Hand-over after the visit to the drives supplier

They sell matched drives and motors to builders of packaging and printing machines, and want us to make the motor: a brushless servo motor, no gearbox and no brake. Builders bolt it to their own frames or gearboxes and put on their own pulleys, so its face and shaft are fixed.

- Volume: 3,000 a year. Works cost aim: 480 euros, with tooling paid back in two years.
- Torque: 5.7 N m continuous at stall, 15.1 N m peak. Speed: 5,300 rpm, both ways.
- The continuous figure applies in 25 °C air, on an aluminium plate 254 x 254 x 6.35 mm, with the winding no hotter than 155 °C.
- Supply: their 240 V drive, with a 320 V DC bus. It reads a resolver (7 V, 5 kHz) and a PTC temperature signal.
- Face: NEMA 56C. Flange 165.1 mm, pilot 114.3 x 3.18 mm, four 3/8-16 UNC holes on 149.23 mm. Shaft 15.86 mm, reaching 50.8 mm from the face, with a 4.76 mm square key.
- Pilot and face true to the shaft within 0.05 mm.
- Shaft load: 600 N across at mid-length from belts, and 250 N along it, either way. Bearings to last 20,000 hours at an average of 1,000 rpm.
- Room behind the face: 280 mm long, 125 mm wide behind the flange, 95 mm above the shaft's axis without the cable plugs. One person fits it, so 11 kg at most.
- Cables: their cables end in threaded military plugs, shell size 20, one with insert 20-4 for power and earth, one with 20-7 for signals. Both go on from above, near the rear.
- Washdown areas: IP65 with plugs or caps on. Some gearboxes bring oil up to the shaft.
- Repair: their workshop changes bearings and the resolver. No soldering inside the motor, and the resolver's zero must be easy to find again.

The designer's answer:

**1. What the belt does to the shaft**

The 600 N acts 25.4 mm ahead of the face. With bearing centres 13.5 and 185.7 mm behind it, the rear bearing sees 600 × 38.9 / 172.2 = 136 N and the front one 736 N. At the shaft's output shoulder the bending moment is 600 × 21.7 mm = 13 N m. On 15.86 mm that is 33 MPa, and peak torque adds 19 MPa in shear. The circlip groove at the front bearing sees 600 × 31.9 mm = 19.1 N m on 19 mm, which is 28 MPa; its sharp corners raise that to about 85 MPa. C45 steel, whose fatigue limit in bending is about 250 MPa, carries all of this, with a 0.8 mm radius at the shoulder.

**2. Enough torque in 280 mm**

I choose an inner rotor with four poles of samarium-cobalt magnets, in a core 114 mm long with a 44.2 mm bore. At 5.7 N m the mean shear in the gap is 5.7 / (2π × 0.0218² × 0.114) = 17 kPa, reasonable for a closed motor without a fan.

- Ferrite magnets are cheaper, but give less than half the field, so the core would need about 228 mm. Widening the frame to the 125 mm limit gains a factor of 1.3 and brings that to 175 mm. The motor would still be about 313 mm long.
- Neodymium costs less for its strength, but resists demagnetising less well when hot. This rotor sits inside a 155 °C winding and must stand peak current.

Twelve magnets sit in three rows, each turned 5° from the next. That divides the 15° slot pitch in three, which reduces cogging. At 5,300 rpm each 29 g magnet pulls outward with about 160 N. Glue holds it and an aramid band backs the glue. The band leaves a 0.6 mm gap.

The hub is shrunk onto the shaft with at least 0.016 mm. That gives about 37 MPa and some 180 N m of grip at a friction of 0.1, twelve times the peak.

**3. A winding for this bus**

Each phase has four coils of 16 turns, wound with three 0.71 mm wires. I estimate 0.54 N m per ampere when hot, so 10.6 A at stall and 28 A at peak. At 5,300 rpm the winding makes 0.54 × 555 / √3 = 173 V between lines, and a 320 V bus can give 226 V. Stall loss is estimated at 180 W. PPSU film lines the slots, and a thermistor is sunk into each phase.

**4. Heat out through the frame**

The core must touch the frame when both are hot, yet aluminium grows away from steel. The core is 0.09 mm larger than the 95 mm bore. At the 160 °C cure the fit has opened by about 0.06 mm, and epoxy fills that gap. On cooling, the frame grips at every working temperature. The cost is hoop stress: 0.146 / 95 × 70,000 = 108 MPa when cold, where 6063-T6 yields at about 170 MPa.

The frame is a 6063-T6 extrusion with seven fins a side. A finned casting would need a larger die and more draft. A sawn extrusion suits the cost aim. Two pins in a notch of the core set its angle and back up the bond.

**5. One bearing holds, the other slides**

The front 6204 locates the shaft both ways, between a shoulder and a circlip. Its outer race is clamped by a plate. The rear 6202 slides as the frame outgrows the shaft. A wave spring loads it with 43 N/mm × 2.8 mm = 120 N, and a greased O-ring stops its race from turning. Locking both bearings would load them against each other with every change of temperature.

The front race sits in a steel insert, because an aluminium seat would open by about 0.04 mm at 90 °C and let the race creep.

**6. Bolt holes inside the square**

The standard bolt holes lie 52.8 mm from both centre planes, inside the 108 mm square of the body. Its corners are therefore notched, which leaves room for the bosses behind the holes.

**7. Keeping the face true through two joints**

Each casting centres on the frame by a spigot. The shrunk core swells the frame, so both registers are turned afterwards, on a mandrel in the core's bore. The spigots are k6 on the size of their H6 registers, a light fit that the tie screws draw home. Spigots 0.02 mm smaller, made to h6, could shift 0.032 mm at each joint, and the two joints alone would tilt the face by 0.06 mm. The insert is bored after pressing, true to the pilot. Four M5 screws clamp the joints, and friction carries the torque: the peak needs 15.1 / (0.1 × 0.05) = 3 kN, and one M5 of class 8.8 gives about 6 kN. One loose-fitting dowel a joint only sets the angle, so it can't fight the spigot.

**8. A resolver with no bearings of its own**

A housed resolver would need two more bearings and a coupling in the 28.5 mm still free behind the cover, and would cost more. A frameless size 21 runs on the motor's shaft with 0.3 mm clearance. A 10 mm spacer puts its rotor 1.0 mm ahead of the stator's flange, within the permitted 0.51 to 1.65 mm.

A pin sets the magnets to the shaft and a key sets the resolver's rotor. The stator needs only a few degrees of trim before three clamps lock it.

**9. Water, oil and wires**

O-rings close the frame joints, foam the cover and rubber the receptacles. The tie screws pass outside the O-rings and end inside the rear room, so copper washers seal their heads. The FKM lip seal has its open side outward, toward gearbox oil.

Winding and resolver end in keyed plugs. The winding's two pass through windows in the bearing wall. Earth goes to its own screw.

**10. Tooling for 3,000 a year**

- Flange and rear housing: A356, gravity die cast, then machined. Sand castings need more stock and handling. High-pressure dies cost more than this volume repays.
- Frame: extruded, sawn, bored and drilled.
- Core: 224 sheets from a progressive die, bonded.
- Shaft, hub, insert, spacer and clamps: turned. The shaft's seats are ground in one holding.
- Retainer, brackets and cover: laser cut, without press tools.
- Tie screws: cold headed, because 170 mm is an unusual length for M5.
- Bearings, seals, resolver, magnets, receptacles and plugs: bought.

**Assembly**

1. Wind and varnish the stator, shrink it into the frame, cure, and turn the registers.
2. Build the rotor, balance it, and press on the rear bearing.
3. Fit the insert, front bearing and retainer to the flange. Press in the shaft and fit the circlip.
4. Guide the rotor into the stator on a fixture, against the magnets' pull.
5. Pass the plugs through the rear housing and tighten the tie screws crosswise, to draw both spigots home.
6. Fit spacer, resolver, brackets and receptacles, and plug in.
7. Hold the rotor with direct current from U to V, turn the resolver to its null, and clamp it.
8. Fit the cover, then the shaft seal and key.

For service, the cover gives access to plugs, resolver and tie screws. The resolver's rotor must come off before the rear housing, since it can't pass the 27 mm hole in the wall.

**Check against the brief**

- Continuous and peak torque, speed: to be tested. Current density at stall is 10.6 / 1.19 = 8.9 A/mm², so the 155 °C limit is the main risk. The rise on the brief's plate has to be calculated before release.
- Supply and signals: signals met, with a 7 V, 5 kHz resolver and PTC thermistors. The voltage isn't shown to suffice: the winding's drop under load must be added to the 173 V.
- NEMA 56C face, shaft and key: met, with flange 165.1, pilot 114.26 x 3.18, 3/8-16 holes on 149.23, shaft 15.86 x 50.8 and key 4.76 mm.
- Truth within 0.05 mm: missed at the worst stack. The two joints can shift 0.019 mm together, and each bearing 0.018 mm in its H7 seat, which tilts the face by 0.055 × 165 / 172 = 0.053 mm. Any error in the squareness of the joint faces comes on top. The pilot can run out by 2 × 0.023 = 0.046 mm, plus the insert's boring error. About 0.03 mm is likely, so every motor is gauged. Closer bearing seats, in which the rear race still slides, and a limit for that squareness have yet to be worked out; the model doesn't have them.
- Shaft load: met, about 85 MPa in bending at the circlip groove, notch included, against 250 MPa. Along the shaft, that groove holds some 5 kN.
- Bearing life: met, about 30,000 hours for the front bearing with 736 N across and up to 400 N along: an equivalent load of 1,080 N against a rating of 13,500 N.
- Length behind the face: met, 251.5 of 280 mm. Width: met, 110 of 125 mm. Height: met, 83 of 95 mm with caps.
- Mass: 9.5 of 11 kg estimated, to be weighed.
- Cable plugs: met, by receptacles 20-4P and 20-7P on top, 35 mm from the rear.
- IP65 and oil at the shaft: to be tested.
- Repair: met, with a fixture to guide the rotor and a shim chosen to suit a new front bearing. No soldering is done in the motor, and pin and key keep the zero within a few degrees.
- Cost and tooling payback: not costed; parts and dies have yet to be quoted. The extrusion, gravity dies and frameless resolver serve it.

Two more points stay open. The inner plugs are rated for 125 °C, so their temperature must be measured. Only about 1.5 mm of metal separates each tie-screw hole from the nearest fin groove. The shrink stress there must be worked out, and the groove moved if the wall would yield.

design.py (build123d, millimetres) builds the pieces and their assembly, and ends with product, the parts list, where each made piece names the folder of its shop programs. Its other words: bodies: what moves as one, the first standing still; joins: how the copies of a body hold; joints: a tree, each at 0 in the pose drawn; flexible: thin and springy; cables: drawn only; order: each copy with the way it comes from, and how far; show: about six seconds of the product at work; stands: false if it is held, hung or bolted down; mounted: what a wall, door or bench holds; in_place: wound, tied or threaded where it sits; yearly: how many are made in a year; spec: the ratings, loads, sizes and flows of such a product; drives: what moves each axis; tolerances: datums, sizes and fits that matter, by piece. Part 1 of 2:

FILE: design.py
"""Brushless servo motor R45H: 108 frame, NEMA 56C face, four poles, size 21 resolver, IP65.

Round pieces are built along their own z, which points from the shaft's end to the rear, with y upward.
A "station" is a distance behind the mounting face.
"""
import math

from build123d import *


# NEMA 56C face
flange_d = 165.1
pilot_d = 114.26
pilot_h = 3.18
bolt_circle = 149.23
bolt_d = 9.525  # 3/8-16 UNC
bolt_pitch = 25.4 / 16
shaft_d = 15.86
shaft_out = 50.8
key_w = 4.76
key_len = 34.93
over_key = 17.9
keyseat_len = 38
key_angle = 38  # above the horizontal, on the far side
axis_height = flange_d / 2

# The frame's section: a square with a round notch in each corner
half = 54
flat = 33.4  # half the width of each flat
notch_r = 11
edge_r = 0.8
neck_len = 41.5
housing_len = 120.7
rear_len = 85.3
rear_at = neck_len + housing_len

# Gravity die castings
stock = 1  # on faces that are machined
outer_draft = 0.6
inner_draft = 2
room_draft = 1.2
core_draft = 3.5  # on short cores and ribs
cast_fillet = 1.5
rib_t = 4

# Front flange
rim_t = 9
bolt_boss_d = 15
bolt_boss_h = 13.7
flange_chamfer = 0.5
pockets = 8
pocket_in_r = 31.6
pocket_out_r = 49.8
pocket_rib = 3.6
pocket_corner_r = 2.5
pocket_depth = 6.5
web_at = 8.5  # the back of the wall behind the pockets
front_hub_d = 61
front_ribs = 6
front_rib_at = 16

# The two housing joints
bore_d = 95
ledge_d, ledge_len = 93.5, 2.8  # the bore's narrower front end: the stator stops on it
# The stator swells the housing, so the two registers that centre the castings are turned once it is in
register_stock, register_len = 0.3, 2.3
front_register_d, rear_register_d = ledge_d + register_stock, bore_d + register_stock
front_spigot_d, rear_spigot_d = front_register_d, rear_register_d  # k6 in H6: the tie screws draw them home
spigot_h = 2.5
front_room_r, rear_room_r = 45, 45.5  # round the end turns
lead_in = 0.5
cord = 1.5
joint_ring_d = 96
joint_groove_d = 97.8  # its middle line
joint_groove_w = 2
joint_groove_depth = 1.15
tie_x, tie_y = 46, 28.7
tie_spots = [(i * tie_x, j * tie_y) for i in (1, -1) for j in (1, -1)]
tie_hole_d = 5.5
tie_d, tie_len, tie_thread_len = 5, 170, 22
tie_head_d, tie_head_h, tie_socket, tie_socket_depth = 8.5, 5, 4, 2.8
tie_grip = 12
tie_washer_t = 1
dowel_d = 3  # the dowels clock the castings; the spigots centre them, and the clamped faces carry the torque
dowel_len = 12
dowel_x, dowel_y = flat - 1.5 * dowel_d, 46  # in the middle of the upper edge bars
front_dowel, rear_dowel = (dowel_x, dowel_y), (-dowel_x, dowel_y)
dowel_press_d = dowel_d - 0.02
dowel_slip_d = dowel_d + 0.3  # the holes move outward as the housing swells, and the dowels must not fight the spigots
dowel_slip_depth = 8
dowel_zone = 0.1  # the position of each hole
ream_stock = 0.2

# Tapped holes: diameter, pitch, depth of the thread, depth of the drill
tie_tap = (5, 0.8, 13.5, 16)
retainer_tap = (5, 0.8, 9.5, 11.5)
clamp_tap = (3, 0.5, 12.2, 13.2)
cover_tap = (3, 0.5, 7.5, 9.5)
post_tap = (4, 0.7, 8.5, 10.5)
socket_tap = (2.5, 0.45, 4.4, 5.2)  # blind, so no water follows the screws in

# Finned housing
fin_offsets = (-18, -10.7, -5.3, 0, 5.3, 10.7, 18)
fin_tip = 1.6
fin_tip_r = 0.6
fin_taper = 4
fin_root_r = 50.7
groove_r = 1.2
bar_from = 25  # where the broad edge bars begin
bore_chamfer = 0.4
bore_relief, bore_relief_len = 0.4, 2.2  # in the corner behind the ledge

# Front bearing 6204 and shaft seal 20 x 47 x 7
front_bearing = (20, 47, 14, 28.6)  # bore, outside, width, over the inner ring
front_bearing_at = 6.5
retainer_at = front_bearing_at + front_bearing[2]
hub_face_at = retainer_at - 0.05  # the race stands proud, so the retainer squeezes it
shim_t = 0.3  # chosen from 0.1 to 0.5 to give that 0.05
shim_at = front_bearing_at - shim_t
insert_seat_d = 52.5
insert_d = insert_seat_d + 0.09  # ground to h6, so that it stays tight in the hot flange
insert_bore = front_bearing[1] + 0.01  # H7, bored with the insert already in the flange, true to its pilot
seal_seat_d = front_bearing[1] + 0.05  # it closes to 47 H8 when the insert is pressed in
insert_at = -2.7
insert_collar_d = 55
insert_collar_at = 18
insert_web_d = 41
seal_at = -2.2
seal_w = 7
garter_r, garter_cord, garter_z = 12.4, 1.6, 2
retainer_t = 2
retainer_d = 57
retainer_ear_d = 15
retainer_spots = [(33.5, 0), (-33.5, 0)]
retainer_hole_d = 5.5
retainer_boss_d = 11
circlip_t = 1.2  # DIN 471
circlip_groove_d = 19
circlip_groove_w = 1.3

# Stator
stack = 114  # pressed, and made up to this length within 0.5 by a sheet more or fewer; 1.4 is free behind it
sheets = 224
sheet_t = 0.5
sheet_pitch = stack / sheets  # two insulating coats and the glue take 0.009 between the sheets
core_at = neck_len + ledge_len
# Shrunk in and bonded. The class H epoxy cures at 160 C, where the fit has opened by 0.06, and fills that gap:
# so the frame presses on the core at every working temperature, with a hoop stress of about 100 MPa when cold.
core_d = bore_d + 0.09
core_bore = 44.2
slots = 24
slot_angle = 360 / slots
tooth_w = 3
slot_mouth = 1.8
slot_from = 23.1
slot_to = 36
# Two pins through the frame's wall, in its lower far corner, run in the core's notch: they clock it, and back up the bond
core_pin_d, core_pin_len, core_pin_angle = 4, 8, 315
core_pin_r = 44  # their inner ends; the outer ends are pressed flush
core_pin_hole_d = core_pin_d - 0.02
core_pin_zs = (12, housing_len - 12)
core_notch_w, core_notch_r = core_pin_d + 0.05, core_pin_r - 0.3
slot_slope = math.radians(slot_angle / 2)
slot_centre = (slot_to + tooth_w / 2) / (1 + math.sin(slot_slope))
slot_r = slot_to - slot_centre
liner_t = 0.25  # its legs run up under the tooth tips
liner_out = 2.8
paper_len = stack + 2 * liner_out
wedge_t = 0.38  # a U inside the liner, whose nose bears on both tooth tips
wedge_centre = 24.2
wedge_to = 27  # its legs lap the liner by 3, and the way from wire to iron is 3.9
poles = 4
coil_span = 5 * slot_angle
bundle_angle = 9.6
tier_from, tier_pitch, tier_heights = 3, 5, (4.7, 4.7, 3.6)
turn_in_r, turn_mid_r, turn_out_r = wedge_to + 0.2, 36.1, 42.5
turns_end = stack + tier_from + 2 * tier_pitch + tier_heights[2]
tail_d = 2.2
tail_end = turns_end + 2
# Each phase: its tier, the angle of the gap between its first and last coil, its line and star ends and its thermistor (radius, angle)
phases = {
    "U": (0, 300, (41, 270), (41, 0), (40.2, 86)),
    "V": (1, 270, (39.6, 255), (39.6, 340), (39.3, 112)),
    "W": (2, 330, (32.5, 287), (31, 350), (31.6, 127)),
}
thermistor_d, thermistor_len = 2.5, 8
splice_spot = (31, 40)
splice_size = (8, 12, 4)

# Rotor
hub_d = 35
hub_bore = 24
hub_collar_d = 39  # stock for balancing the rotor
hub_collar_w = 3
hub_len = stack + 2 * hub_collar_w + 0.2
hub_at = core_at - (hub_len - stack) / 2
magnet_d = 42
magnet_arc = 78
magnet_rows = 3
magnet_len = stack / magnet_rows
magnet_skew = slot_angle / magnet_rows
glue_line = 0.03
rib_top_d, rib_len = 37.4, 6  # four ribs in each row stand between the magnets
magnet_play = 0.1  # between two ribs
hub_pin_d, hub_pin_len, hub_pin_z = 3, 8, 2.5  # in the shaft; it clocks the hub, and so the magnets, to the resolver's key
hub_pin_r = 7  # its inner end
hub_pin_hole_d = hub_pin_d - 0.02
hub_notch_w, hub_notch_len = hub_pin_d + 0.1, 4.5
band_d = 43

# Rear housing, from its joint face
step_from, step_to = 22, 26
rear_flat = 36.5
rear_notch_r = 9
box_from, box_to = 27.5, 33.3
box_half = 47.3
box_top = 57.5
box_root_r = 3
box_edge_r = 1.5
seat_top = 58.5
seat_size = (86, 41)
rear_bearing = (15, 35, 11, 21.4)  # 6202
rear_bearing_z = 18
rear_hub_z = rear_bearing_z - 0.5
rear_hub_d = 44
rear_seat_d = rear_bearing[1] + 0.01  # the outer race slides
grip_groove_d, grip_groove_w = 37.65, 2  # its O-ring is squeezed 12% and greased, and drags with 30 N at most
grip_z = rear_bearing_z + rear_bearing[2] / 2
wall_from, wall_to = 34, 37.5
wall_hole_d = 27
rear_rib_z = 30
window_r, window_w, window_edge_r = 35.3, 11, 1  # openings with round edges, through which the leads' plugs pass
signal_window, power_window = (60, 12), (270, 27)  # angle and length
# The wave spring: 43 N/mm over 2.8 gives 120 N, at 900 MPa
wave_out_d, wave_w, wave_t, wave_turns, waves = 34.5, 3.2, 0.5, 3, 3.5
tie_seat_z = tie_len - tie_grip - tie_washer_t - housing_len
tie_spot_face_d = 9.4
room_half, room_flat, room_box_half, room_top = 51, 33.6, 44, 50.5  # at its floor
cover_boss_w, cover_boss_h = 12, 8.5
cover_screw_r, cover_screw_y, cover_screw_top = 48.5, 16, 50
cover_spots = [(0, cover_screw_top), (0, -cover_screw_r)]
cover_spots += [(i * cover_screw_r, j * cover_screw_y) for i in (1, -1) for j in (1, -1)]
# Posts on the walls, for the earth lug and the sockets' brackets: (x, y, the way to the wall)
earth_post, signal_post, power_post = (-45.5, 0, 180), (45.5, 0, 0), (-18, -45.5, 270)
posts = (earth_post, signal_post, power_post)
post_d, post_z, post_face_d = 8.6, 68, 10
earth_angle = 35
tooth_washer_t, lug_t, lug_len, lug_barrel_d = 0.5, 0.8, 13, 3.8
cover_t = 3
cover_hole_d, cover_sink_d = 3.4, 6.8
gasket_t, gasket_gap = 1.5, 1  # sponge, as cut and as squeezed against the housing
gasket_stop_d = 6  # steel rings in the gasket, on which the cover is screwed tight
gasket_hole_d = 5.5  # it grips the rings
gasket_lip = 1.2
label_size = (83, 29, 0.15)

# Size 21 resolver
resolver_z = 40
resolver_seat_d = 50.8
resolver_seat_depth = 2
resolver_ring_d = 56
resolver_flange_d, resolver_flange_t = 52.37, 2.36
resolver_body_d = 50.3
resolver_bore = 12.7
resolver_front, resolver_len = 1.6, 25.8
resolver_mounting = 1  # the rotor's face, ahead of the stator's flange; size 21 takes 0.51 to 1.65
resolver_lead_angle, resolver_lead_z, resolver_lead_r = 50, 12, 26.5
tail_key_w, tail_key_len, tail_keyseat_depth, tail_keyway_depth = 3, 12, 1.8, 1.4  # DIN 6885 A
clamp_angles, clamp_r = (90, 210, 330), 30
clamp_boss_d, clamp_boss_z = 8.5, 29
clamp_d, clamp_body_d, clamp_hole_d = 9.4, 7, 3.2
clamp_lip = 1.1
clamp_body_h = resolver_flange_t - 0.2  # it rocks onto its heel, so its lip squeezes even the thinnest flange
spacer_at = rear_at + rear_bearing_z + rear_bearing[2]
spacer_len = rear_at + resolver_z - resolver_mounting - spacer_at
spacer_d, spacer_bore = 19, 12.8
nut_at = spacer_at + spacer_len + resolver_len
tail_key_at = nut_at - resolver_len / 2

# Keyed, latching plugs and their sockets, which stand on pegs in two brackets behind the resolver
bracket_t, bracket_w, bracket_hole_d, bracket_corner_r = 1.5, 9, 4.5, 1.5
peg_hole_d, peg_len = 3.2, 3.2
peg_barb, peg_slit, peg_taper = 0.35, 1.7, 23
peg_recess_d, peg_recess = 4.4, 1.5  # round each peg's root, so that its legs are long enough to bend
peg_offsets = (11, 22)  # from the bracket's screw
peg_slot_len = 3.7  # the far hole is a slot, which takes up the scatter of the power socket's two pegs; the barbs catch on its flanks
coupling_wall, peg_from_end, latch_w = 1.2, 4, 3
keel_play = 0.2  # a socket with one peg has a keel along the bracket's edge, so that it cannot swivel toward the shaft
# Columns and rows of contacts, their pitch, the plug's height, the length of each half, how deep they mate
power_coupling = (3, 1, 5.7, 6.5, 22, 9)
resolver_coupling = (3, 2, 3, 6.4, 16, 7)
thermistor_coupling = (1, 2, 3, 6.4, 16, 7)

# Shaft
shoulder_at = -3.7  # proud of the pilot, so a pulley that is pushed home runs clear
shaft_chamfer = 0.8
centre_d, centre_depth = 4.5, 2.25  # 90 degree centre holes
seal_track_d = 19.96
front_journal_d = front_bearing[0] + 0.01  # k5
collar_d = 27
hub_seat_d = hub_bore + 0.05  # ground to h6; the hub, reamed to H7, is shrunk on at 300 C
hub_land = 28
hub_relief_d = 23.5
abutment_d = 20
rear_journal_d = rear_bearing[0] + 0.01  # k5
tail_seat_d = resolver_bore - 0.02
nut_thread, nut_pitch = 12, 1
thread_relief_d, thread_relief_w = 10.5, 2.2
nut_af, nut_hex_h, nut_h = 18, 10.8, 14.4  # ISO 10511
shaft_end = nut_at + 17

# Radii at the roots of its shoulders: (radius of the seat, station): radius
shaft_roots = {(shaft_d / 2, shoulder_at): 0.8, (front_journal_d / 2, retainer_at): 0.5, (hub_seat_d / 2, hub_at): 0.5,
               (abutment_d / 2, hub_at + hub_len): 0.8, (rear_journal_d / 2, rear_at + rear_bearing_z): 0.5}

# MS3102 receptacles, shell size 20
socket_z = 54
socket_x = 22.8
socket_square, socket_flange_t = 38.1, 3.6
socket_holes = 29.36
socket_thread_d, socket_h = 31.75, 19.05  # 1 1/4-18 UNEF
socket_barrel_d, socket_barrel_len = 28.6, 8
socket_port_d = 29.5
socket_cup_len = 14
socket_gasket_t, socket_gasket_gap = 1, 0.8  # as cut and as squeezed
socket_base = seat_top + socket_gasket_gap
socket_corners = [(i * socket_holes / 2, j * socket_holes / 2) for i in (1, -1) for j in (1, -1)]
socket_screw_spots = [(i * socket_x + x, socket_z + z) for i in (1, -1) for x, z in socket_corners]
cap_d, cap_h, cap_rim_d, cap_top_t = 33.8, 14.5, 37.2, 1.2


def polar(r, angle):
    return r * math.cos(math.radians(angle)), r * math.sin(math.radians(angle))


def rise(length, angle):
    return length * math.tan(math.radians(angle))


power_contacts = {letter: polar(5.6, 45 - 90 * i) for i, letter in enumerate("ABCD")}  # insert 20-4, clockwise from its key
signal_contacts = [polar(7.2, 90 + 360 / 7 * i) for i in range(7)] + [(0, 0)]  # insert 20-7
row_angles = [(row - 1) * magnet_skew for row in range(magnet_rows)]  # of the ribs, from the shaft's keys
rib_angle = 360 / poles - magnet_arc - math.degrees(2 * magnet_play / hub_d)
clamp_spots = [polar(clamp_r, a) for a in clamp_angles]
ON_FLOOR = (Align.CENTER, Align.CENTER, Align.MIN)


# ---------------------------------------------------------------- sketches and cutters that several pieces share

def rounded(corners, z=0):
    """A face at height z, inside the corners (x, y, radius)."""
    with BuildSketch(Plane.XY.offset(z)) as face:
        with BuildLine():
            FilletPolyline([c[:2] for c in corners], radius=[c[2] for c in corners], close=True)
        make_face()
    return face.sketch


def turned(points):
    """The half section (radius, z) of a round feature."""
    with BuildSketch(Plane.XZ) as face:
        Polygon(*points, align=None)
    return face.sketch


def ring(inside_d, outside_d, z0, z1, inside=0, outside=0):
    """The half section of a ring, with chamfers on its bore and on its outside."""
    a, b = inside_d / 2, outside_d / 2
    points = [(a, z0 + inside), (a + inside, z0), (b - outside, z0), (b, z0 + outside),
              (b, z1 - outside), (b - outside, z1), (a + inside, z1), (a, z1 - inside)]
    return turned(list(dict.fromkeys(points)))


def radial(r, angle, z):
    """A place at the radius r, whose z points away from the axis."""
    return Rot(0, 0, angle) * Pos(r, 0, z) * Rot(0, 90, 0)


def sector(r0, r1, angle):
    """A piece of a ring, centred on the x axis."""
    with BuildSketch() as face:
        Circle(r1)
        Circle(r0, mode=Mode.SUBTRACT)
        Polygon((0, 0), polar(2 * r1, -angle / 2), polar(2 * r1, angle / 2), align=None, mode=Mode.INTERSECT)
    return face.sketch


def frame_corners(grow=0, side=flat, notch=notch_r, top=None, top_notch=None, height=None, top_edge=edge_r):
    """The notched square, grown by its draft; the upper flat may be wider and higher."""
    h, s, t = half + grow, side + grow, (top or side) + grow
    right = [(s, -h, edge_r), (s, -s, notch - grow), (h, -s, edge_r), (h, s, edge_r),
             (t, s, (top_notch or notch) - grow), (t, height or h, top_edge)]
    return right + [(-x, y, r) for x, y, r in reversed(right)]


def cone(d, z0, z1, taper):
    """The half section of a boss or core that is d across at z0 and narrows toward z1."""
    return turned([(0, z0), (d / 2, z0), (d / 2 - rise(abs(z1 - z0), taper), z1), (0, z1)])


def pin(d, z0, z1, taper):
    with BuildPart() as body:
        revolve(cone(d, z0, z1, taper), Axis.Z)
    return body.part


def footed(root, tip, z0, z1):
    """The half section of a cast rib or boss that stands on z0, with a fillet at its foot."""
    way = math.copysign(1, z1 - z0)
    foot, sunk, under = root + cast_fillet + 0.2, z0 - 0.1 * way, z0 - 0.5 * way
    with BuildSketch() as face:
        Polygon((0, under), (foot, under), (foot, sunk), (root, sunk), (tip, z1), (0, z1), align=None)
        fillet(face.vertices().sort_by_distance((root, sunk, 0))[0], cast_fillet)
    return face.sketch


def boss(d, z0, z1, taper):
    with BuildPart() as body:
        with BuildSketch(Plane.XZ):
            add(footed(d / 2, d / 2 - rise(abs(z1 - z0), taper), z0, z1))
        revolve(axis=Axis.Z)
    return body.part


def rib(r0, r1, z0, z1):
    """A drafted rib along the x axis that stands on z0 and ends at z1."""
    with BuildPart() as body:
        with BuildSketch(Plane.YZ.offset(r0)):
            add(footed(rib_t / 2 + rise(abs(z1 - z0), core_draft), rib_t / 2, z0, z1))
            mirror(about=Plane.YZ)
        extrude(amount=r1 - r0, dir=(1, 0, 0))
    return body.part


def tapped(d, pitch, thread, drilled):
    """A tapped hole, going down from z = 0."""
    core = (d - pitch) / 2
    with BuildPart() as hole:
        revolve(turned([(0, 0), (d / 2, 0), (d / 2, -thread), (core, -thread), (core, -drilled),
                        (0, -drilled - rise(core, 31))]), Axis.Z)
    return hole.part


def dowel_hole(d=dowel_press_d, depth=dowel_len / 2):
    """Drilled and reamed, going down from z = 0; the dowel stops on the end of the reamed part."""
    r, drill_r = d / 2, (round(d) - ream_stock) / 2
    with BuildPart() as hole:
        revolve(turned([(0, 0), (r + 0.3, 0), (r, -0.3), (r, -depth), (drill_r, -depth), (drill_r, -depth - 1),
                        (0, -depth - 1 - rise(drill_r, 31))]), Axis.Z)
    return hole.part


def dowel_slip_hole():
    """Drilled, going down from z = 0."""
    r = dowel_slip_d / 2
    with BuildPart() as hole:
        revolve(turned([(0, 0), (r + 0.3, 0), (r, -0.3), (r, -dowel_slip_depth), (0, -dowel_slip_depth - rise(r, 31))]), Axis.Z)
    return hole.part


def cast_spigot(d, z, way):
    """The half section of a spigot as cast, on the face at z."""
    r = d / 2 + stock
    return turned([(x, z + way * h) for x, h in ((0, 0), (r + 1.2, 0), (r + 0.45, 0.35), (r + 0.15, 1.1), (r, spigot_h), (0, spigot_h))])


def joint_cut(d, room_r, z, way):
    """What is cut from a casting at a housing joint: face, spigot, lead-in and O-ring groove."""
    r, g, w = d / 2, joint_groove_d / 2, joint_groove_w / 2
    points = [(room_r - 1, spigot_h), (r - lead_in, spigot_h), (r, spigot_h - lead_in), (r, 0), (g - w, 0),
              (g - w, -joint_groove_depth), (g + w, -joint_groove_depth), (g + w, 0), (70, 0), (70, 6), (room_r - 1, 6)]
    return turned([(x, z + way * h) for x, h in points])


# ---------------------------------------------------------------- front flange

def face_pocket():
    """One of the pockets between the ribs of the pilot."""
    top = -pilot_h - stock
    with BuildPart() as pocket:
        with BuildSketch(Plane.XY.offset(top)) as plan:
            add(sector(pocket_in_r, pocket_out_r, 360 / pockets))
            with PolarLocations(0, 2, -180 / pockets, 720 / pockets):
                Rectangle(flange_d, pocket_rib, mode=Mode.SUBTRACT)
            fillet(plan.vertices(), pocket_corner_r)
        extrude(amount=pocket_depth + stock, taper=core_draft)
        fillet(pocket.faces().sort_by(Axis.Z)[-1].edges(), cast_fillet)
    return pocket.part


def front_flange_casting():
    rim_r, pilot_r, top = flange_d / 2, pilot_d / 2 + stock, -pilot_h - stock
    neck_end, spigot_end, hub_end = neck_len + stock, neck_len + spigot_h + stock, hub_face_at + stock
    room_floor_r = front_room_r - rise(spigot_end - web_at, inner_draft)
    hub_r, hole_r = front_hub_d / 2, insert_seat_d / 2 - stock
    with BuildPart() as casting:
        # Disc and pilot
        with BuildSketch(Plane.XZ) as disc:
            Polygon((0, top), (pilot_r, top), (pilot_r + 0.2, -stock), (rim_r, -stock), (rim_r - 0.3, rim_t), (0, rim_t), align=None)
            fillet(disc.vertices().sort_by_distance((pilot_r, -stock, 0))[0], cast_fillet)
        revolve(axis=Axis.Z)
        # Neck, spigot and the bosses behind the bolt holes
        loft([rounded(frame_corners(rise(neck_end - rim_t, outer_draft)), rim_t), rounded(frame_corners(), neck_end)], ruled=True)
        fillet([e for e in casting.edges().filter_by_position(Axis.Z, rim_t, rim_t) if e.position_at(0.5).length < rim_r - 10], cast_fillet)
        revolve(cast_spigot(front_spigot_d, neck_end, 1), Axis.Z)
        with PolarLocations(bolt_circle / 2, 4, 45):
            add(pin(bolt_boss_d, rim_t, bolt_boss_h, core_draft))
        # Room for the end turns, round the bearing's hub
        with BuildSketch(Plane.XZ) as room:
            Polygon((0, hub_end), (hub_r, hub_end), (hub_r + rise(hub_end - web_at, 2), web_at), (room_floor_r, web_at),
                    (front_room_r, spigot_end), (0, spigot_end), align=None)
            fillet(room.vertices().group_by(Axis.Y)[0], cast_fillet)
        revolve(axis=Axis.Z, mode=Mode.SUBTRACT)
        with PolarLocations(0, front_ribs):
            add(rib(hub_r - 1, front_room_r, web_at, front_rib_at))
        with Locations(*retainer_spots):
            add(boss(retainer_boss_d, web_at, hub_end, inner_draft))
        # Cored bore, and the pockets of the face
        revolve(turned([(0, top), (hole_r - 0.5, top), (hole_r - 0.7, -stock), (hole_r, hub_end), (0, hub_end)]), Axis.Z, mode=Mode.SUBTRACT)
        with PolarLocations(0, pockets, 180 / pockets):
            add(face_pocket(), mode=Mode.SUBTRACT)
    return casting.part


def make_front_flange():
    rim_r, pilot_r, seat_r, c = flange_d / 2, pilot_d / 2, insert_seat_d / 2, flange_chamfer
    collar_r = insert_collar_d / 2 + 0.1
    with BuildPart() as flange:
        add(front_flange_casting())
        # NEMA 56C face and pilot
        revolve(turned([(0, -pilot_h), (pilot_r - c, -pilot_h), (pilot_r, c - pilot_h), (pilot_r, 0), (rim_r - c, 0),
                        (rim_r + c, 2 * c), (rim_r + c, -6), (0, -6)]), Axis.Z, mode=Mode.SUBTRACT)
        revolve(joint_cut(front_spigot_d, front_room_r, neck_len, 1), Axis.Z, mode=Mode.SUBTRACT)
        # Seat of the bearing insert, and the face for the retainer
        revolve(turned([(0, -pilot_h), (seat_r + 0.3, -pilot_h), (seat_r, 0.3 - pilot_h), (seat_r, insert_collar_at - lead_in),
                        (seat_r + lead_in, insert_collar_at), (collar_r, insert_collar_at), (collar_r, hub_face_at),
                        (40, hub_face_at), (40, hub_face_at + 2), (0, hub_face_at + 2)]), Axis.Z, mode=Mode.SUBTRACT)
        with Locations(Plane.XY.offset(bolt_boss_h)), PolarLocations(bolt_circle / 2, 4, 45):
            Hole(bolt_d / 2, 2 * bolt_boss_h)
        with PolarLocations(bolt_circle / 2, 4, 45):
            add(pin(bolt_d + 2 * c, 0, 2 * c, 45), mode=Mode.SUBTRACT)
        with Locations(*[(x, y, neck_len) for x, y in tie_spots]):
            add(tapped(*tie_tap), mode=Mode.SUBTRACT)
        with Locations(*[(x, y, hub_face_at) for x, y in retainer_spots]):
            add(tapped(*retainer_tap), mode=Mode.SUBTRACT)
        with Locations((*front_dowel, neck_len)):
            add(dowel_hole(), mode=Mode.SUBTRACT)
    return flange.part


def make_bearing_insert():
    """Steel liner for the shaft seal and the front bearing; its z is the station."""
    r, seal, out, web = insert_bore / 2, seal_seat_d / 2, insert_d / 2, insert_web_d / 2
    with BuildPart() as insert:
        revolve(turned([(seal + lead_in, insert_at), (out - lead_in, insert_at), (out, insert_at + 2 * lead_in),
                        (out, insert_collar_at), (insert_collar_d / 2, insert_collar_at), (insert_collar_d / 2, hub_face_at),
                        (r + lead_in, hub_face_at), (r, hub_face_at - lead_in), (r, shim_at), (web, shim_at),
                        (web, seal_at + seal_w), (seal, seal_at + seal_w), (seal, insert_at + 2 * lead_in)]), Axis.Z)
    return insert.part


def make_bearing_retainer():
    with BuildPart() as plate:
        with BuildSketch() as plan:
            Circle(retainer_d / 2)
            SlotCenterToCenter(2 * retainer_spots[0][0], retainer_ear_d)
            fillet([v for v in plan.vertices() if abs(v.Y) > 1 and abs(v.X) < retainer_d / 2], 3)
            Circle(insert_web_d / 2, mode=Mode.SUBTRACT)
            with Locations(*retainer_spots):
                Circle(retainer_hole_d / 2, mode=Mode.SUBTRACT)
        extrude(amount=retainer_t)
    return plate.part


# ---------------------------------------------------------------- finned housing

def finned_corners():
    """The extrusion's outline: four like sides, each with seven fins between two edge bars."""
    edges = [-bar_from, *[y + i * fin_tip / 2 for y in fin_offsets for i in (-1, 1)], bar_from]
    side = [(half, -flat, edge_r)]
    for lower, upper in zip(edges[::2], edges[1::2]):
        roots = [y + way * rise(half - math.sqrt(fin_root_r ** 2 - y ** 2), fin_taper) for y, way in ((lower, 1), (upper, -1))]
        side += [(half, lower, fin_tip_r), *[(math.sqrt(fin_root_r ** 2 - y ** 2), y, groove_r) for y in roots], (half, upper, fin_tip_r)]
    side += [(half, flat, edge_r), (flat, flat, notch_r)]
    return [(x * c - y * s, x * s + y * c, r) for c, s in ((1, 0), (0, 1), (-1, 0), (0, -1)) for x, y, r in side]


def bore_profile():
    """The finned housing's bore (radius, z), from its rear end to the ledge."""
    r, c, relief_end = bore_d / 2, bore_chamfer, ledge_len + bore_relief_len
    return [(r + c, housing_len), (r, housing_len - c), (r, relief_end), (r + bore_relief, relief_end - 3 * bore_relief),
            (r + bore_relief, ledge_len), (ledge_d / 2, ledge_len)]


def register_profiles():
    """The rear and the front register (radius, z), each from its end face to where it runs out into the bore."""
    c, run_out = bore_chamfer, register_stock / 2 + 0.05
    steps = [(c, 0), (0, c), (0, register_len), (-run_out, register_len + run_out)]
    return [[(size / 2 + x, z + way * h) for x, h in steps] for size, z, way in ((rear_register_d, housing_len, -1), (front_register_d, 0, 1))]


def make_finned_housing():
    r, c = ledge_d / 2, bore_chamfer
    with BuildPart() as housing:
        extrude(rounded(finned_corners()), amount=housing_len, dir=(0, 0, 1))
        revolve(turned([(0, housing_len), *bore_profile(), (r, c), (r + c, 0), (0, 0)]), Axis.Z, mode=Mode.SUBTRACT)
        for register in register_profiles():
            revolve(turned([(0, register[0][1]), *register, (0, register[-1][1])]), Axis.Z, mode=Mode.SUBTRACT)
        with Locations(*tie_spots):
            Hole(tie_hole_d / 2)
        with Locations(Location((*front_dowel, 0), (180, 0, 0)), Location((*rear_dowel, housing_len))):
            add(dowel_slip_hole(), mode=Mode.SUBTRACT)
        # Reamed for the stator's pins
        with Locations(*[radial(core_pin_r, core_pin_angle, z) for z in core_pin_zs]):
            Cylinder(core_pin_hole_d / 2, 2 * core_pin_len, align=ON_FLOOR, mode=Mode.SUBTRACT)
    return housing.part


# ---------------------------------------------------------------- rear housing and cover

def rear_corners(z):
    """The rear housing's outline at z: first the frame's section, then wider, then with the connector box."""
    grow = rise(z, outer_draft)
    if z <= step_from:
        return frame_corners(grow)
    if z <= box_from:
        return frame_corners(grow, rear_flat, rear_notch_r)
    return frame_corners(grow, rear_flat, rear_notch_r, box_half, box_root_r, box_top, box_edge_r)


def rear_blend(z0, z1):
    """The sections of a step in the rear housing, which leaves one outline and meets the next without an edge."""
    sections = []
    for f in (0, 0.1, 0.3, 0.5, 0.7, 0.9, 1):
        eased = f * f * (3 - 2 * f)
        corners = [tuple(a + eased * (b - a) for a, b in zip(*pair)) for pair in zip(rear_corners(z0), rear_corners(z1))]
        sections.append(rounded(corners, z0 + f * (z1 - z0)))
    return sections


def room_corners(z, grow=0):
    """The resolver's room at z, with the bosses for the cover's screws."""
    g = rise(z - wall_to, room_draft) + grow
    h, f, b, t = room_half + g, room_flat + g, room_box_half + g, room_top + g
    w, tip = cover_boss_w / 2 - g, room_half - cover_boss_h + g
    top_tip, root, nose = cover_screw_top - cover_boss_w / 2 + g, 2 + g, 4 - g
    right = [(w, -tip, nose), (w, -h, root), (f, -h, 3 + g), (f, -f, 12 - g), (h, -f, 3 + g)]
    for y in (-cover_screw_y, cover_screw_y):
        right += [(h, y - w, root), (tip, y - w, nose), (tip, y + w, nose), (h, y + w, root)]
    right += [(h, f, 3 + g), (b, f, 3.5 - g), (b, t, 3 + g), (w, t, root), (w, top_tip, nose)]
    return right + [(-x, y, r) for x, y, r in reversed(right)]


def resolver_room():
    end = rear_len + stock
    with BuildPart() as room:
        extrude(rounded(room_corners(end), end), amount=end - wall_to, dir=(0, 0, -1), taper=room_draft)
        fillet(room.faces().sort_by(Axis.Z)[0].edges(), cast_fillet)
    return room.part


def socket_port(x):
    """The cored hole under a receptacle."""
    return Plane((x, 0, socket_z), x_dir=(1, 0, 0), z_dir=(0, 1, 0)) * pin(socket_port_d + 0.5, seat_top + stock, room_top - 2, core_draft)


def window(angle, length):
    """What is cored from the bearing wall for a lead."""
    wall, e = wall_to - wall_from, window_edge_r
    with BuildPart() as opening:
        with BuildSketch(Plane.XY.offset(wall_from)), PolarLocations(window_r, 1, angle):
            SlotOverall(length + 2 * e + 0.1, window_w + 2 * e + 0.1, rotation=90)
        extrude(amount=wall)
        with BuildPart(mode=Mode.SUBTRACT) as rim:
            with BuildSketch(Plane.XY.offset(wall_from)), PolarLocations(window_r, 1, angle):
                SlotOverall(length + 4 * e, window_w + 4 * e, rotation=90)
                SlotOverall(length, window_w, rotation=90, mode=Mode.SUBTRACT)
            extrude(amount=wall)
            fillet([edge for face in rim.faces().filter_by(Plane.XY) for edge in face.inner_wires()[0].edges()], e)
    return opening.part


def post(x, y, way):
    """A rib on a wall of the resolver's room, with a round nose."""
    with BuildPart() as body:
        with BuildSketch(Plane.XY.offset(post_z + stock)), Locations(Location((x, y, 0), way)):
            Rectangle(room_half + 1.5 - max(abs(x), abs(y)), post_d, align=(Align.MIN, Align.CENTER))
            Circle(post_d / 2)
        extrude(amount=wall_to - post_z - stock, taper=-room_draft)
    return body.part


def rear_housing_casting():
    spigot_end, hub_end, end = -spigot_h - stock, rear_hub_z - stock, rear_len + stock
    room_floor_r = rear_room_r - rise(wall_from - spigot_end, inner_draft)
    hub_r, seat_r, hole_r = rear_hub_d / 2, rear_seat_d / 2 - stock, wall_hole_d / 2 - stock
    with BuildPart() as casting:
        for stretch in ((-stock, step_from), (step_to, box_from), (box_to, end)):
            loft([rounded(rear_corners(z), z) for z in stretch], ruled=True)
        loft(rear_blend(step_from, step_to))
        loft(rear_blend(box_from, box_to))
        revolve(cast_spigot(rear_spigot_d, -stock, -1), Axis.Z)
        # Raised seat for the two receptacles
        with BuildSketch(Plane((0, box_top, socket_z), x_dir=(1, 0, 0), z_dir=(0, 1, 0))):
            RectangleRounded(*seat_size, 4)
        extrude(amount=seat_top + stock - box_top, taper=10)
        # Room for the end turns and leads, round the bearing's hub
        with BuildSketch(Plane.XZ) as room:
            Polygon((0, spigot_end), (rear_room_r, spigot_end), (room_floor_r, wall_from), (hub_r + rise(wall_from - hub_end, 2), wall_from),
                    (hub_r, hub_end), (seat_r, hub_end), (seat_r - 0.6, wall_from - stock), (0, wall_from - stock), align=None)
            fillet(room.vertices().group_by(Axis.Y)[-1], cast_fillet)
            fillet(room.vertices().sort_by_distance((seat_r, wall_from, 0))[0], 0.8)
        revolve(axis=Axis.Z, mode=Mode.SUBTRACT)
        with PolarLocations(0, len(clamp_angles), clamp_angles[0]):
            add(rib(hub_r - 1, rear_room_r, wall_from, rear_rib_z))
        # Resolver's room, with the seat ring, the clamps' bosses and the posts
        add(resolver_room(), mode=Mode.SUBTRACT)
        revolve(turned([(resolver_seat_d / 2 - stock - 0.4, wall_to), (resolver_ring_d / 2 + 0.3, wall_to),
                        (resolver_ring_d / 2, resolver_z + stock), (resolver_seat_d / 2 - stock, resolver_z + stock)]), Axis.Z)
        with Locations(*clamp_spots):
            add(pin(clamp_boss_d, wall_to, resolver_z + stock, core_draft))
            add(boss(clamp_boss_d, wall_from, clamp_boss_z, inner_draft))
        add([post(*spot) for spot in posts])
        # Cored holes: for the shaft, the leads and the receptacles
        revolve(cone(2 * hole_r, wall_to, wall_from - stock, core_draft), Axis.Z, mode=Mode.SUBTRACT)
        add([window(*signal_window), window(*power_window)], mode=Mode.SUBTRACT)
        add([socket_port(x) for x in (socket_x, -socket_x)], mode=Mode.SUBTRACT)
    return casting.part


def make_rear_housing():
    seat_r, groove_out, hole_r, pilot_r = rear_seat_d / 2, grip_groove_d / 2, wall_hole_d / 2, resolver_seat_d / 2
    g0, g1, floor = grip_z - grip_groove_w / 2, grip_z + grip_groove_w / 2, resolver_z - resolver_seat_depth
    with BuildPart() as housing:
        add(rear_housing_casting())
        revolve(joint_cut(rear_spigot_d, rear_room_r, 0, -1), Axis.Z, mode=Mode.SUBTRACT)
        # Bearing seat with its O-ring groove, and the size 21 resolver's seat
        revolve(turned([(0, rear_hub_z - 2), (23, rear_hub_z - 2), (23, rear_hub_z), (seat_r + lead_in, rear_hub_z), (seat_r, rear_hub_z + lead_in),
                        (seat_r, g0), (groove_out, g0), (groove_out, g1), (seat_r, g1), (seat_r, wall_from), (hole_r, wall_from),
                        (hole_r, floor), (pilot_r, floor), (pilot_r, resolver_z - 0.3), (pilot_r + 0.3, resolver_z),
                        (35, resolver_z), (35, resolver_z + 2), (0, resolver_z + 2)]), Axis.Z, mode=Mode.SUBTRACT)
        split(bisect_by=Plane.XY.offset(rear_len), keep=Keep.BOTTOM)
        split(bisect_by=Plane((0, seat_top, 0), z_dir=(0, 1, 0)), keep=Keep.BOTTOM)
        with Locations(*[(x, y, tie_seat_z) for x, y in tie_spots]):
            Cylinder(tie_spot_face_d / 2, 5, align=ON_FLOOR, mode=Mode.SUBTRACT)
        with Locations(*tie_spots):
            Hole(tie_hole_d / 2, wall_to)
        with Locations(Location((*rear_dowel, 0), (180, 0, 0))):
            add(dowel_hole(), mode=Mode.SUBTRACT)
        with Locations(*[(x, y, resolver_z) for x, y in clamp_spots]):
            add(tapped(*clamp_tap), mode=Mode.SUBTRACT)
        with Locations(*[(x, y, rear_len) for x, y in cover_spots]):
            add(tapped(*cover_tap), mode=Mode.SUBTRACT)
        with Locations(*[(x, y, post_z) for x, y, _ in posts]):
            Cylinder(post_face_d / 2, 2, align=ON_FLOOR, mode=Mode.SUBTRACT)  # bare spot faces
            add(tapped(*post_tap), mode=Mode.SUBTRACT)
        with Locations(*[Location((x, seat_top, z), (-90, 0, 0)) for x, z in socket_screw_spots]):
            add(tapped(*socket_tap), mode=Mode.SUBTRACT)
    return housing.part


def make_rear_cover():
    with BuildPart() as cover:
        extrude(rounded(rear_corners(rear_len)), amount=cover_t, dir=(0, 0, 1))
        with Locations(*[(x, y, cover_t) for x, y in cover_spots]):
            CounterSinkHole(cover_hole_d / 2, cover_sink_d / 2, counter_sink_angle=90)
    return cover.part


def make_cover_gasket():
    with BuildPart() as gasket:
        with BuildSketch():
            add(rounded(rear_corners(rear_len)))
            add(rounded(room_corners(rear_len, -gasket_lip)), mode=Mode.SUBTRACT)
            with Locations(*cover_spots):
                Circle(gasket_hole_d / 2, mode=Mode.SUBTRACT)
        extrude(amount=gasket_t, dir=(0, 0, 1))
    return gasket.part


# ---------------------------------------------------------------- stator

def slot_half_width(x, inset=0):
    return x * math.tan(slot_slope) - (tooth_w / 2 + inset) / math.cos(slot_slope)


def slot_section(start, inset=0):
    """A round-bottomed slot along the x axis between parallel-sided teeth, from the radius start outward."""
    r, w = slot_r - inset, slot_half_width(start, inset)
    x, y = slot_centre - r * math.sin(slot_slope), r * math.cos(slot_slope)
    with BuildSketch() as face:
        with BuildLine():
            Polyline((x, y), (start, w), (start, -w), (x, -y))
            ThreePointArc((x, -y), (slot_centre + r, 0), (x, y))
        make_face()
    return face.sketch


def wedge_section(inset=0):
    """The wedge's outside, or with an inset its inside: a round nose, and two legs that lie on the liner."""
    r, w = slot_half_width(wedge_centre, liner_t + inset) * math.cos(slot_slope), slot_half_width(wedge_to, liner_t + inset)
    x, y = wedge_centre - r * math.sin(slot_slope), r * math.cos(slot_slope)
    with BuildSketch() as face:
        with BuildLine():
            Polyline((x, y), (wedge_to, w), (wedge_to, -w), (x, -y))
            ThreePointArc((x, -y), (wedge_centre - r, 0), (x, y))
        make_face()
    return face.sketch


def coil_section():
    """What the liner and the wedge leave to the wire."""
    with BuildSketch() as face:
        add(slot_section(wedge_to, liner_t))
        add(wedge_section(wedge_t))
    return face.sketch


def make_lamination():
    with BuildPart() as sheet:
        with BuildSketch():
            Circle(core_d / 2)
            Circle(core_bore / 2, mode=Mode.SUBTRACT)
            with PolarLocations(0, slots, slot_angle / 2):
                add(slot_section(slot_from), mode=Mode.SUBTRACT)
            with PolarLocations(slot_from - 1, slots, slot_angle / 2):
                Rectangle(3, slot_mouth, mode=Mode.SUBTRACT)
            with PolarLocations(core_notch_r, 1, core_pin_angle):
                Rectangle(core_pin_len, core_notch_w, align=(Align.MIN, Align.CENTER), mode=Mode.SUBTRACT)
        extrude(amount=sheet_t)
    return sheet.part


def make_slot_liner():
    with BuildPart() as liner:
        with BuildSketch():
            add(slot_section(slot_from))
            add(slot_section(slot_from, liner_t), mode=Mode.SUBTRACT)
        extrude(amount=paper_len, dir=(0, 0, 1))
    return liner.part


def make_slot_wedge():
    with BuildPart() as wedge:
        with BuildSketch():
            add(wedge_section())
            add(wedge_section(wedge_t), mode=Mode.SUBTRACT)
        extrude(amount=paper_len, dir=(0, 0, 1))
    return wedge.part


def end_turn(tier):
    """One coil's end: the lower two tiers are laid outward, round the coils that pass them."""
    with BuildPart() as turn:
        with BuildSketch() as plan:
            add(sector(turn_in_r, turn_out_r if tier < 2 else turn_mid_r, coil_span + bundle_angle))
            if tier < 2:
                add(sector(turn_in_r - 1, turn_mid_r, coil_span - bundle_angle), mode=Mode.SUBTRACT)
            fillet(plan.vertices(), 1.6)
        extrude(amount=tier_heights[tier])
        fillet(turn.edges().filter_by(Plane.XY), 1.4)
    return turn.part


def thermistor_place(phase):
    """Along the wires of a rear end turn, sunk in to its surface."""
    tier, (r, angle) = phases[phase][0], phases[phase][4]
    return Rot(0, 0, angle) * Pos(r, 0, stack + tier_from + tier * tier_pitch + tier_heights[tier] - thermistor_d / 2)


def winding(phase):
    """Four coils in series, each 16 turns of three 0.71 wires. U is wound the other way round, so the phases stand 120 degrees apart."""
    tier, gap, line, star, _ = phases[phase]
    low, tier_h = tier_from + tier * tier_pitch, tier_heights[tier]
    middle = low + tier_h / 2
    with BuildPart() as coils:
        with BuildSketch(Plane.XY.offset(-middle)):
            for side in (-1, 1):
                with PolarLocations(0, poles, gap + side * slot_angle / 2):
                    add(coil_section())
        extrude(amount=stack + 2 * middle, dir=(0, 0, 1))
        with Locations((0, 0, -low - tier_h), (0, 0, stack + low)), PolarLocations(0, poles, gap + 180 / poles):
            add(end_turn(tier))
        # Links from coil to coil, and the two ends
        link_r = turn_mid_r + 1.7 if tier < 2 else (turn_in_r + turn_mid_r) / 2
        with Locations((0, 0, stack + middle)), PolarLocations(link_r, poles - 1, gap + 360 / poles, 360 - 360 / poles):
            Cylinder(tail_d / 2, 9, rotation=(90, 0, 0))
        with Locations(*[(*polar(*end), stack + middle) for end in (line, star)]):
            Cylinder(tail_d / 2, tail_end - stack - middle, align=ON_FLOOR)
        # The wires part round the thermistor
        with BuildSketch(Plane(thermistor_place(phase) * Rot(90, 0, 0))), Locations((0, thermistor_d / 2)):
            SlotCenterToCenter(thermistor_d, thermistor_d, rotation=90)
        extrude(amount=thermistor_len / 2, both=True, mode=Mode.SUBTRACT)
    return coils.part


def make_winding_u():
    return winding("U")


def make_winding_v():
    return winding("V")


def make_winding_w():
    return winding("W")


def make_thermistor():
    with BuildPart() as bead:
        Cylinder(thermistor_d / 2, thermistor_len, rotation=(90, 0, 0))
        fillet(bead.edges().filter_by(GeomType.CIRCLE), 0.6)
    return bead.part


def make_star_splice():
    with BuildPart() as splice:
        Box(*splice_size, align=ON_FLOOR)
        fillet(splice.edges().filter_by(Axis.Y), 1)
    return splice.part


# ---------------------------------------------------------------- rotor

def shaft_profile():
    """The shaft's outside (radius, station), from the output end to the tail."""
    out, track, journal, collar = shaft_d / 2, seal_track_d / 2, front_journal_d / 2, collar_d / 2
    seat, relief, abutment, rear, tail = hub_seat_d / 2, hub_relief_d / 2, abutment_d / 2, rear_journal_d / 2, tail_seat_d / 2
    hub_end, bearing_at, c = hub_at + hub_len, rear_at + rear_bearing_z, lead_in
    return [(out - shaft_chamfer, -shaft_out), (out, shaft_chamfer - shaft_out), (out, shoulder_at),
            (track - c, shoulder_at), (track, shoulder_at + 2 * c), (track, front_bearing_at - circlip_groove_w),
            (circlip_groove_d / 2, front_bearing_at - circlip_groove_w), (circlip_groove_d / 2, front_bearing_at),
            (journal, front_bearing_at), (journal, retainer_at), (collar - c, retainer_at), (collar, retainer_at + c),
            (collar, hub_at), (seat, hub_at), (seat, hub_at + hub_land), (relief, hub_at + hub_land + 1),
            (relief, hub_end - hub_land - 1), (seat, hub_end - hub_land), (seat, hub_end - 2 * c), (seat - c, hub_end),
            (abutment, hub_end), (abutment, bearing_at), (rear, bearing_at), (rear, spacer_at - 2 * c), (rear - c, spacer_at - c),
            (tail, spacer_at - c), (tail, nut_at - thread_relief_w), (thread_relief_d / 2, nut_at - thread_relief_w),
            (thread_relief_d / 2, nut_at), (nut_thread / 2, nut_at), (nut_thread / 2, shaft_end - shaft_chamfer),
            (nut_thread / 2 - shaft_chamfer, shaft_end)]


def make_shaft():
    with BuildPart() as shaft:
        with BuildSketch(Plane.XZ) as section:
            Polygon((0, centre_depth - shaft_out), (centre_d / 2, -shaft_out), *shaft_profile(),
                    (centre_d / 2, shaft_end), (0, shaft_end - centre_depth), align=None)
            for corner, radius in shaft_roots.items():
                fillet(section.vertices().sort_by_distance((*corner, 0))[0], radius)
        revolve(axis=Axis.Z)
        # NEMA 56C keyseat, open at the end
        with BuildSketch(Plane((over_key - key_w - shaft_d / 2, 0, -shaft_out), x_dir=(0, 0, 1), z_dir=(1, 0, 0))):
            SlotOverall(2 * keyseat_len, key_w)
        extrude(amount=key_w, mode=Mode.SUBTRACT)
        # In line with it, the hub's pin and the resolver's key
        with Locations(radial(hub_seat_d / 2, 0, hub_at + hub_pin_z)):
            add(dowel_hole(hub_pin_hole_d, hub_seat_d / 2 - hub_pin_r), mode=Mode.SUBTRACT)
        with BuildSketch(Plane(radial(tail_seat_d / 2 - tail_keyseat_depth, 0, tail_key_at))):
            SlotOverall(tail_key_len, tail_key_w)
        extrude(amount=tail_key_w, mode=Mode.SUBTRACT)
    return shaft.part


def parallel_key(width, length):
    """With round ends, 0.02 tight in its seat; it stands on z = 0."""
    with BuildPart() as key:
        with BuildSketch():
            SlotOverall(length, width + 0.02)
        extrude(amount=width)
    return key.part


def make_key():
    return parallel_key(key_w, key_len)


def make_resolver_key():
    return parallel_key(tail_key_w, tail_key_len - 0.1)


def rib_flanks(row):
    """Where the two flanks of a row's rib stand, beside the plane of the shaft's keys."""
    return [polar(hub_d / 2, row_angles[row] + side * rib_angle / 2)[1] for side in (-1, 1)]


def row_middle(row):
    return hub_len / 2 + (row - 1) * magnet_len

def make_rotor_hub():
    with BuildPart() as hub:
        revolve(ring(hub_bore, hub_collar_d, 0, hub_len, lead_in, lead_in), Axis.Z)
        revolve(ring(hub_d, hub_collar_d + 1, hub_collar_w, hub_len - hub_collar_w), Axis.Z, mode=Mode.SUBTRACT)
        # Ribs that hold each magnet at its angle while the glue cures
        for row in range(magnet_rows):
            low, high = rib_flanks(row)
            with BuildSketch(Plane.XY.offset(row_middle(row))):
                with PolarLocations(hub_d / 2, poles), Locations((0, (low + high) / 2)):
                    Rectangle(rib_top_d - hub_d, high - low)
                Circle(rib_top_d / 2, mode=Mode.INTERSECT)
            extrude(amount=rib_len / 2, both=True)
        # Notch for the shaft's pin
        with BuildSketch(Plane(radial(hub_bore / 2 - 1, 0, 0))):
            SlotOverall(2 * hub_notch_len, hub_notch_w)
        extrude(amount=hub_collar_d / 2, mode=Mode.SUBTRACT)
    return hub.part


def make_magnet():
    with BuildPart() as magnet:
        extrude(sector(hub_d / 2 + glue_line, magnet_d / 2, magnet_arc), amount=magnet_len, dir=(0, 0, 1))
    return magnet.part


def make_magnet_band():
    with BuildPart() as band:
        revolve(ring(magnet_d + 2 * glue_line, band_d, 0, stack), Axis.Z)
    return band.part


# ---------------------------------------------------------------- bearings, seals and springs

def make_inner_ring(bearing):
    bore, _, width, over = bearing
    with BuildPart() as race:
        revolve(ring(bore, over, 0, width, inside=0.6), Axis.Z)
    return race.part


def make_outer_ring(bearing):
    """With the balls and shields, which lie 0.3 below the faces."""
    bore, outside, width, over = bearing
    with BuildPart() as race:
        revolve(ring(outside + bore - over + 1, outside, 0, width, outside=0.6), Axis.Z)
        revolve(ring(over + 0.2, outside - 2, 0.3, width - 0.3), Axis.Z)
    return race.part


def make_shaft_seal():
    """Its open side faces the oil of a gearbox; the lip presses 0.2 on the shaft."""
    out, lip = front_bearing[1] / 2 + 0.1, seal_track_d / 2 - 0.2
    with BuildPart() as seal:
        with BuildSketch(Plane.XZ) as section:
            Polygon((out - 2.5, 0), (out - 0.4, 0), (out, 0.4), (out, seal_w - 0.8), (out - 0.5, seal_w), (lip + 1.6, seal_w),
                    (lip + 1.2, 4.5), (lip, garter_z), (lip + 0.9, 0.6), (garter_r - 0.4, 0.6), (garter_r, garter_z),
                    (garter_r + 0.6, 4.8), (out - 2.9, 4.8), align=None)
            fillet(section.vertices().filter_by_position(Axis.Y, 4.8, 4.8), 1.2)
            with Locations((garter_r, garter_z)):
                Circle(garter_cord / 2, mode=Mode.SUBTRACT)
        revolve(axis=Axis.Z)
    return seal.part


def make_o_ring(bore, thickness=cord):
    with BuildPart() as o_ring:
        Torus((bore + thickness) / 2, thickness / 2)
    return o_ring.part


def make_circlip():
    with BuildPart() as clip:
        with BuildSketch():
            with Locations((0, -0.6)):
                Circle(11.5)
            with Locations((2.6, 11.2), (-2.6, 11.2)):
                Circle(2.1)
                Circle(1, mode=Mode.SUBTRACT)
            Circle(circlip_groove_d / 2, mode=Mode.SUBTRACT)
            with Locations((0, 11)):
                Rectangle(1.2, 8, mode=Mode.SUBTRACT)
        extrude(amount=circlip_t)
    return clip.part


def make_wave_spring():
    """One coiled strip whose turns meet crest to crest, drawn 0.2 into the bearing that it presses forward."""
    storey, steps = (wall_from - rear_bearing_z - rear_bearing[2] + 0.2) / wave_turns, 4
    tips = [storey * (i // (2 * waves) + i % 2) + (wave_t / 2 + 0.01) * (-1) ** i for i in range(round(2 * waves * wave_turns))]
    with BuildPart() as spring:
        for i, (z0, z1) in enumerate(zip(tips, tips[1:])):
            for f in (k / steps for k in range(steps + 1)):
                with BuildSketch(Plane.XZ.rotated((0, 0, 180 / waves * (i + f)))):
                    with Locations(((wave_out_d - wave_w) / 2, z0 + (z1 - z0) * (1 - math.cos(math.pi * f)) / 2)):
                        Rectangle(wave_w, wave_t)
            loft()
    return spring.part


# ---------------------------------------------------------------- resolver

def make_resolver_stator():
    pilot, flange, body, groove_end = resolver_seat_d / 2 - 0.015, resolver_flange_d / 2, resolver_body_d / 2, resolver_flange_t + 1.27
    front, back = -resolver_front, resolver_len - resolver_front - 0.4
    with BuildPart() as stator:
        revolve(turned([(16.5, front), (pilot - 0.3, front), (pilot, front + 0.3), (pilot, 0), (flange, 0), (flange, resolver_flange_t),
                        (body - 1, resolver_flange_t), (body - 1, groove_end), (body, groove_end), (body, back - lead_in),
                        (body - lead_in, back), (16.5, back)]), Axis.Z)
        # Grommet for the six leads
        with Locations((0, 0, resolver_lead_z)), PolarLocations(resolver_lead_r - 1.5, 1, resolver_lead_angle):
            Box(3, 6, 7)
    return stator.part


def make_resolver_rotor():
    with BuildPart() as rotor:
        revolve(ring(resolver_bore, 21, 0, resolver_len, inside=0.3), Axis.Z)
        revolve(ring(20, 32.4, 1.5, 9), Axis.Z)  # rotary transformer
        revolve(ring(20, 32.4, 11, resolver_len - 2), Axis.Z)  # wound core
        Box(resolver_bore / 2 + tail_keyway_depth, tail_key_w + 0.04, resolver_len, align=(Align.MIN, Align.CENTER, Align.MIN), mode=Mode.SUBTRACT)
    return rotor.part


def make_resolver_spacer():
    with BuildPart() as spacer:
        revolve(ring(spacer_bore, spacer_d, 0, spacer_len, 0.3, 0.3), Axis.Z)
    return spacer.part


def make_resolver_clamp():
    with BuildPart() as clamp:
        revolve(ring(clamp_hole_d, clamp_d, 0, clamp_lip), Axis.Z)
        revolve(ring(clamp_hole_d, clamp_body_d, -clamp_body_h, 0), Axis.Z)
    return clamp.part


# ---------------------------------------------------------------- receptacles and earth

def socket_plate(hole_d):
    with BuildSketch() as plan:
        RectangleRounded(socket_square, socket_square, 4)
        Circle(hole_d / 2, mode=Mode.SUBTRACT)
        with Locations(*socket_corners):
            Circle(3.05 / 2, mode=Mode.SUBTRACT)
    return plan.sketch


def receptacle(contacts, pin_d):
    """MS3102 box receptacle: shell, insert, pins, solder cups and the key that clocks the plug."""
    top, mouth = socket_flange_t + socket_h, socket_thread_d - 4
    with BuildPart() as shell:
        extrude(socket_plate(mouth), amount=socket_flange_t)
        revolve(ring(mouth, socket_thread_d, 1, top, 0.4, 0.6), Axis.Z)
        with Locations((0, 0, -socket_barrel_len)):
            Cylinder(socket_barrel_d / 2, socket_barrel_len + socket_flange_t + 4, align=ON_FLOOR)
        with Locations((0, mouth / 2, socket_flange_t)):
            Box(2.4, 2.6, socket_h - 1.5, align=ON_FLOOR)
        with Locations(*[(x, y, -socket_cup_len) for x, y in contacts]):
            Cylinder(pin_d / 2, socket_cup_len + top - 3, align=ON_FLOOR)
            Cylinder(pin_d / 2 + 0.6, socket_cup_len - socket_barrel_len, align=ON_FLOOR)
    return shell.part


def make_power_receptacle():
    return receptacle(power_contacts.values(), 2.4)


def make_feedback_receptacle():
    return receptacle(signal_contacts, 1.6)


def make_receptacle_gasket():
    with BuildPart() as gasket:
        extrude(socket_plate(socket_port_d), amount=socket_gasket_t)
    return gasket.part


def make_dust_cap():
    grip = socket_thread_d / 2 - 0.02
    with BuildPart() as cap:
        with BuildSketch(Plane.XZ) as section:
            Polygon((0, 0), (grip, 0), (grip, cap_top_t - cap_h + 0.5), (grip + 0.3, cap_top_t - cap_h), (cap_d / 2 - 0.1, cap_top_t - cap_h),
                    (cap_d / 2 + 0.1, -0.4), (cap_rim_d / 2, -0.4), (cap_rim_d / 2, cap_top_t), (0, cap_top_t), align=None)
            fillet(section.vertices().group_by(Axis.X)[-1], 0.5)
        revolve(axis=Axis.Z)
    return cap.part


def make_socket_bracket():
    with BuildPart() as bracket:
        with BuildSketch() as plan:
            Circle(bracket_w / 2)
            Rectangle(peg_offsets[-1] + bracket_w / 2, bracket_w, align=(Align.MIN, Align.CENTER))
            fillet(plan.vertices().group_by(Axis.X)[-1], bracket_corner_r)
            Circle(bracket_hole_d / 2, mode=Mode.SUBTRACT)
            with Locations((peg_offsets[0], 0)):
                Circle(peg_hole_d / 2, mode=Mode.SUBTRACT)
            with Locations((peg_offsets[1], 0)):
                SlotOverall(peg_slot_len, peg_hole_d, mode=Mode.SUBTRACT)
        extrude(amount=bracket_t)
    return bracket.part


def coupling_contacts(coupling):
    """Each contact's place (y, z) in a plug and its socket."""
    columns, rows, pitch, height = coupling[:4]
    return [((i - (columns - 1) / 2) * pitch, coupling_wall + height / 2 + (j - (rows - 1) / 2) * pitch) for j in range(rows) for i in range(columns)]


def plug_section(coupling, grow=0):
    """Across x; one corner is cut off, so the plug goes in one way only."""
    columns, _, pitch, height = coupling[:4]
    w, low, high = columns * pitch / 2 + 0.3 + grow, coupling_wall - grow, coupling_wall + height + grow
    with BuildSketch() as face:
        Polygon((-w, low), (w - 1, low), (w, low + 1), (w, high), (-w, high), align=None)
    return face.sketch


def peg():
    """Split, with a barb on each leg that catches under the bracket."""
    r, under = peg_hole_d / 2 - 0.03, -bracket_t - 0.03
    with BuildPart() as body:
        revolve(cone(2 * r, peg_recess, under, 0), Axis.Z)
        with Locations((peg_barb, 0), (-peg_barb, 0)):
            add(pin(2 * r, under, -peg_len, peg_taper))
        Box(peg_slit, peg_hole_d, 2 * peg_len, mode=Mode.SUBTRACT)
    return body.part


def inner_socket(coupling, pegs):
    """Its leads leave at x = 0, and its mouth faces +x; it stands on z = 0, with barbed pegs below. Contacts are left out"""
    columns, _, pitch, height, length, depth = coupling
    top = height + 2 * coupling_wall
    with BuildPart() as socket:
        Box(length, columns * pitch + 0.6 + 2 * coupling_wall, top, align=(Align.MIN, Align.CENTER, Align.MIN))
        fillet(socket.edges().filter_by(Axis.X), 0.6)
        with BuildSketch(Plane.YZ.offset(length)):
            add(plug_section(coupling, 0.1))
        extrude(amount=-depth, mode=Mode.SUBTRACT)
        with BuildSketch(Plane.XZ):  # the ramp for the plug's latch
            Polygon((length - 3, top), (length - 1, top), (length - 3, top + 0.6), align=None)
        extrude(amount=latch_w / 2, both=True)
        if len(pegs) == 1:
            keel = peg_from_end + bracket_w / 2 + keel_play
            with BuildSketch(Plane.XZ):
                Polygon((keel, 0), (keel, lead_in - bracket_t), (keel + lead_in, -bracket_t), (keel + coupling_wall, -bracket_t),
                        (keel + coupling_wall, 0), align=None)
            extrude(amount=columns * pitch / 2 + coupling_wall / 2, both=True)
        with Locations(*[(peg_from_end, y) for y in pegs]):
            Cylinder(peg_recess_d / 2, peg_recess, align=ON_FLOOR, mode=Mode.SUBTRACT)
            add(peg())
    return socket.part


def inner_plug(coupling):
    """Where it sits in its socket; a finger on the latch's tail lets it go."""
    _, _, _, height, length, depth = coupling
    nose, top = length - depth, height + 2 * coupling_wall
    with BuildPart() as plug:
        with BuildSketch(Plane.YZ.offset(nose)):
            add(plug_section(coupling))
        extrude(amount=length, dir=(1, 0, 0))
        with BuildSketch(Plane.XZ):
            Polygon((length + 1, top - coupling_wall), (length + 2, top - coupling_wall), (length + 2, top + 0.7), (length + 6, top + 0.7),
                    (length + 6, top + 1.5), (length - 5, top + 1.5), (length - 5, top + 0.9), (length - 3.1, top + 0.1),
                    (length - 3.1, top + 0.7), (length + 1, top + 0.7), align=None)
        extrude(amount=latch_w / 2, both=True)
    return plug.part


def make_power_socket():
    return inner_socket(power_coupling, [side * (peg_offsets[1] - peg_offsets[0]) / 2 for side in (-1, 1)])


def make_power_plug():
    return inner_plug(power_coupling)


def make_resolver_socket():
    return inner_socket(resolver_coupling, [0])


def make_resolver_plug():
    return inner_plug(resolver_coupling)
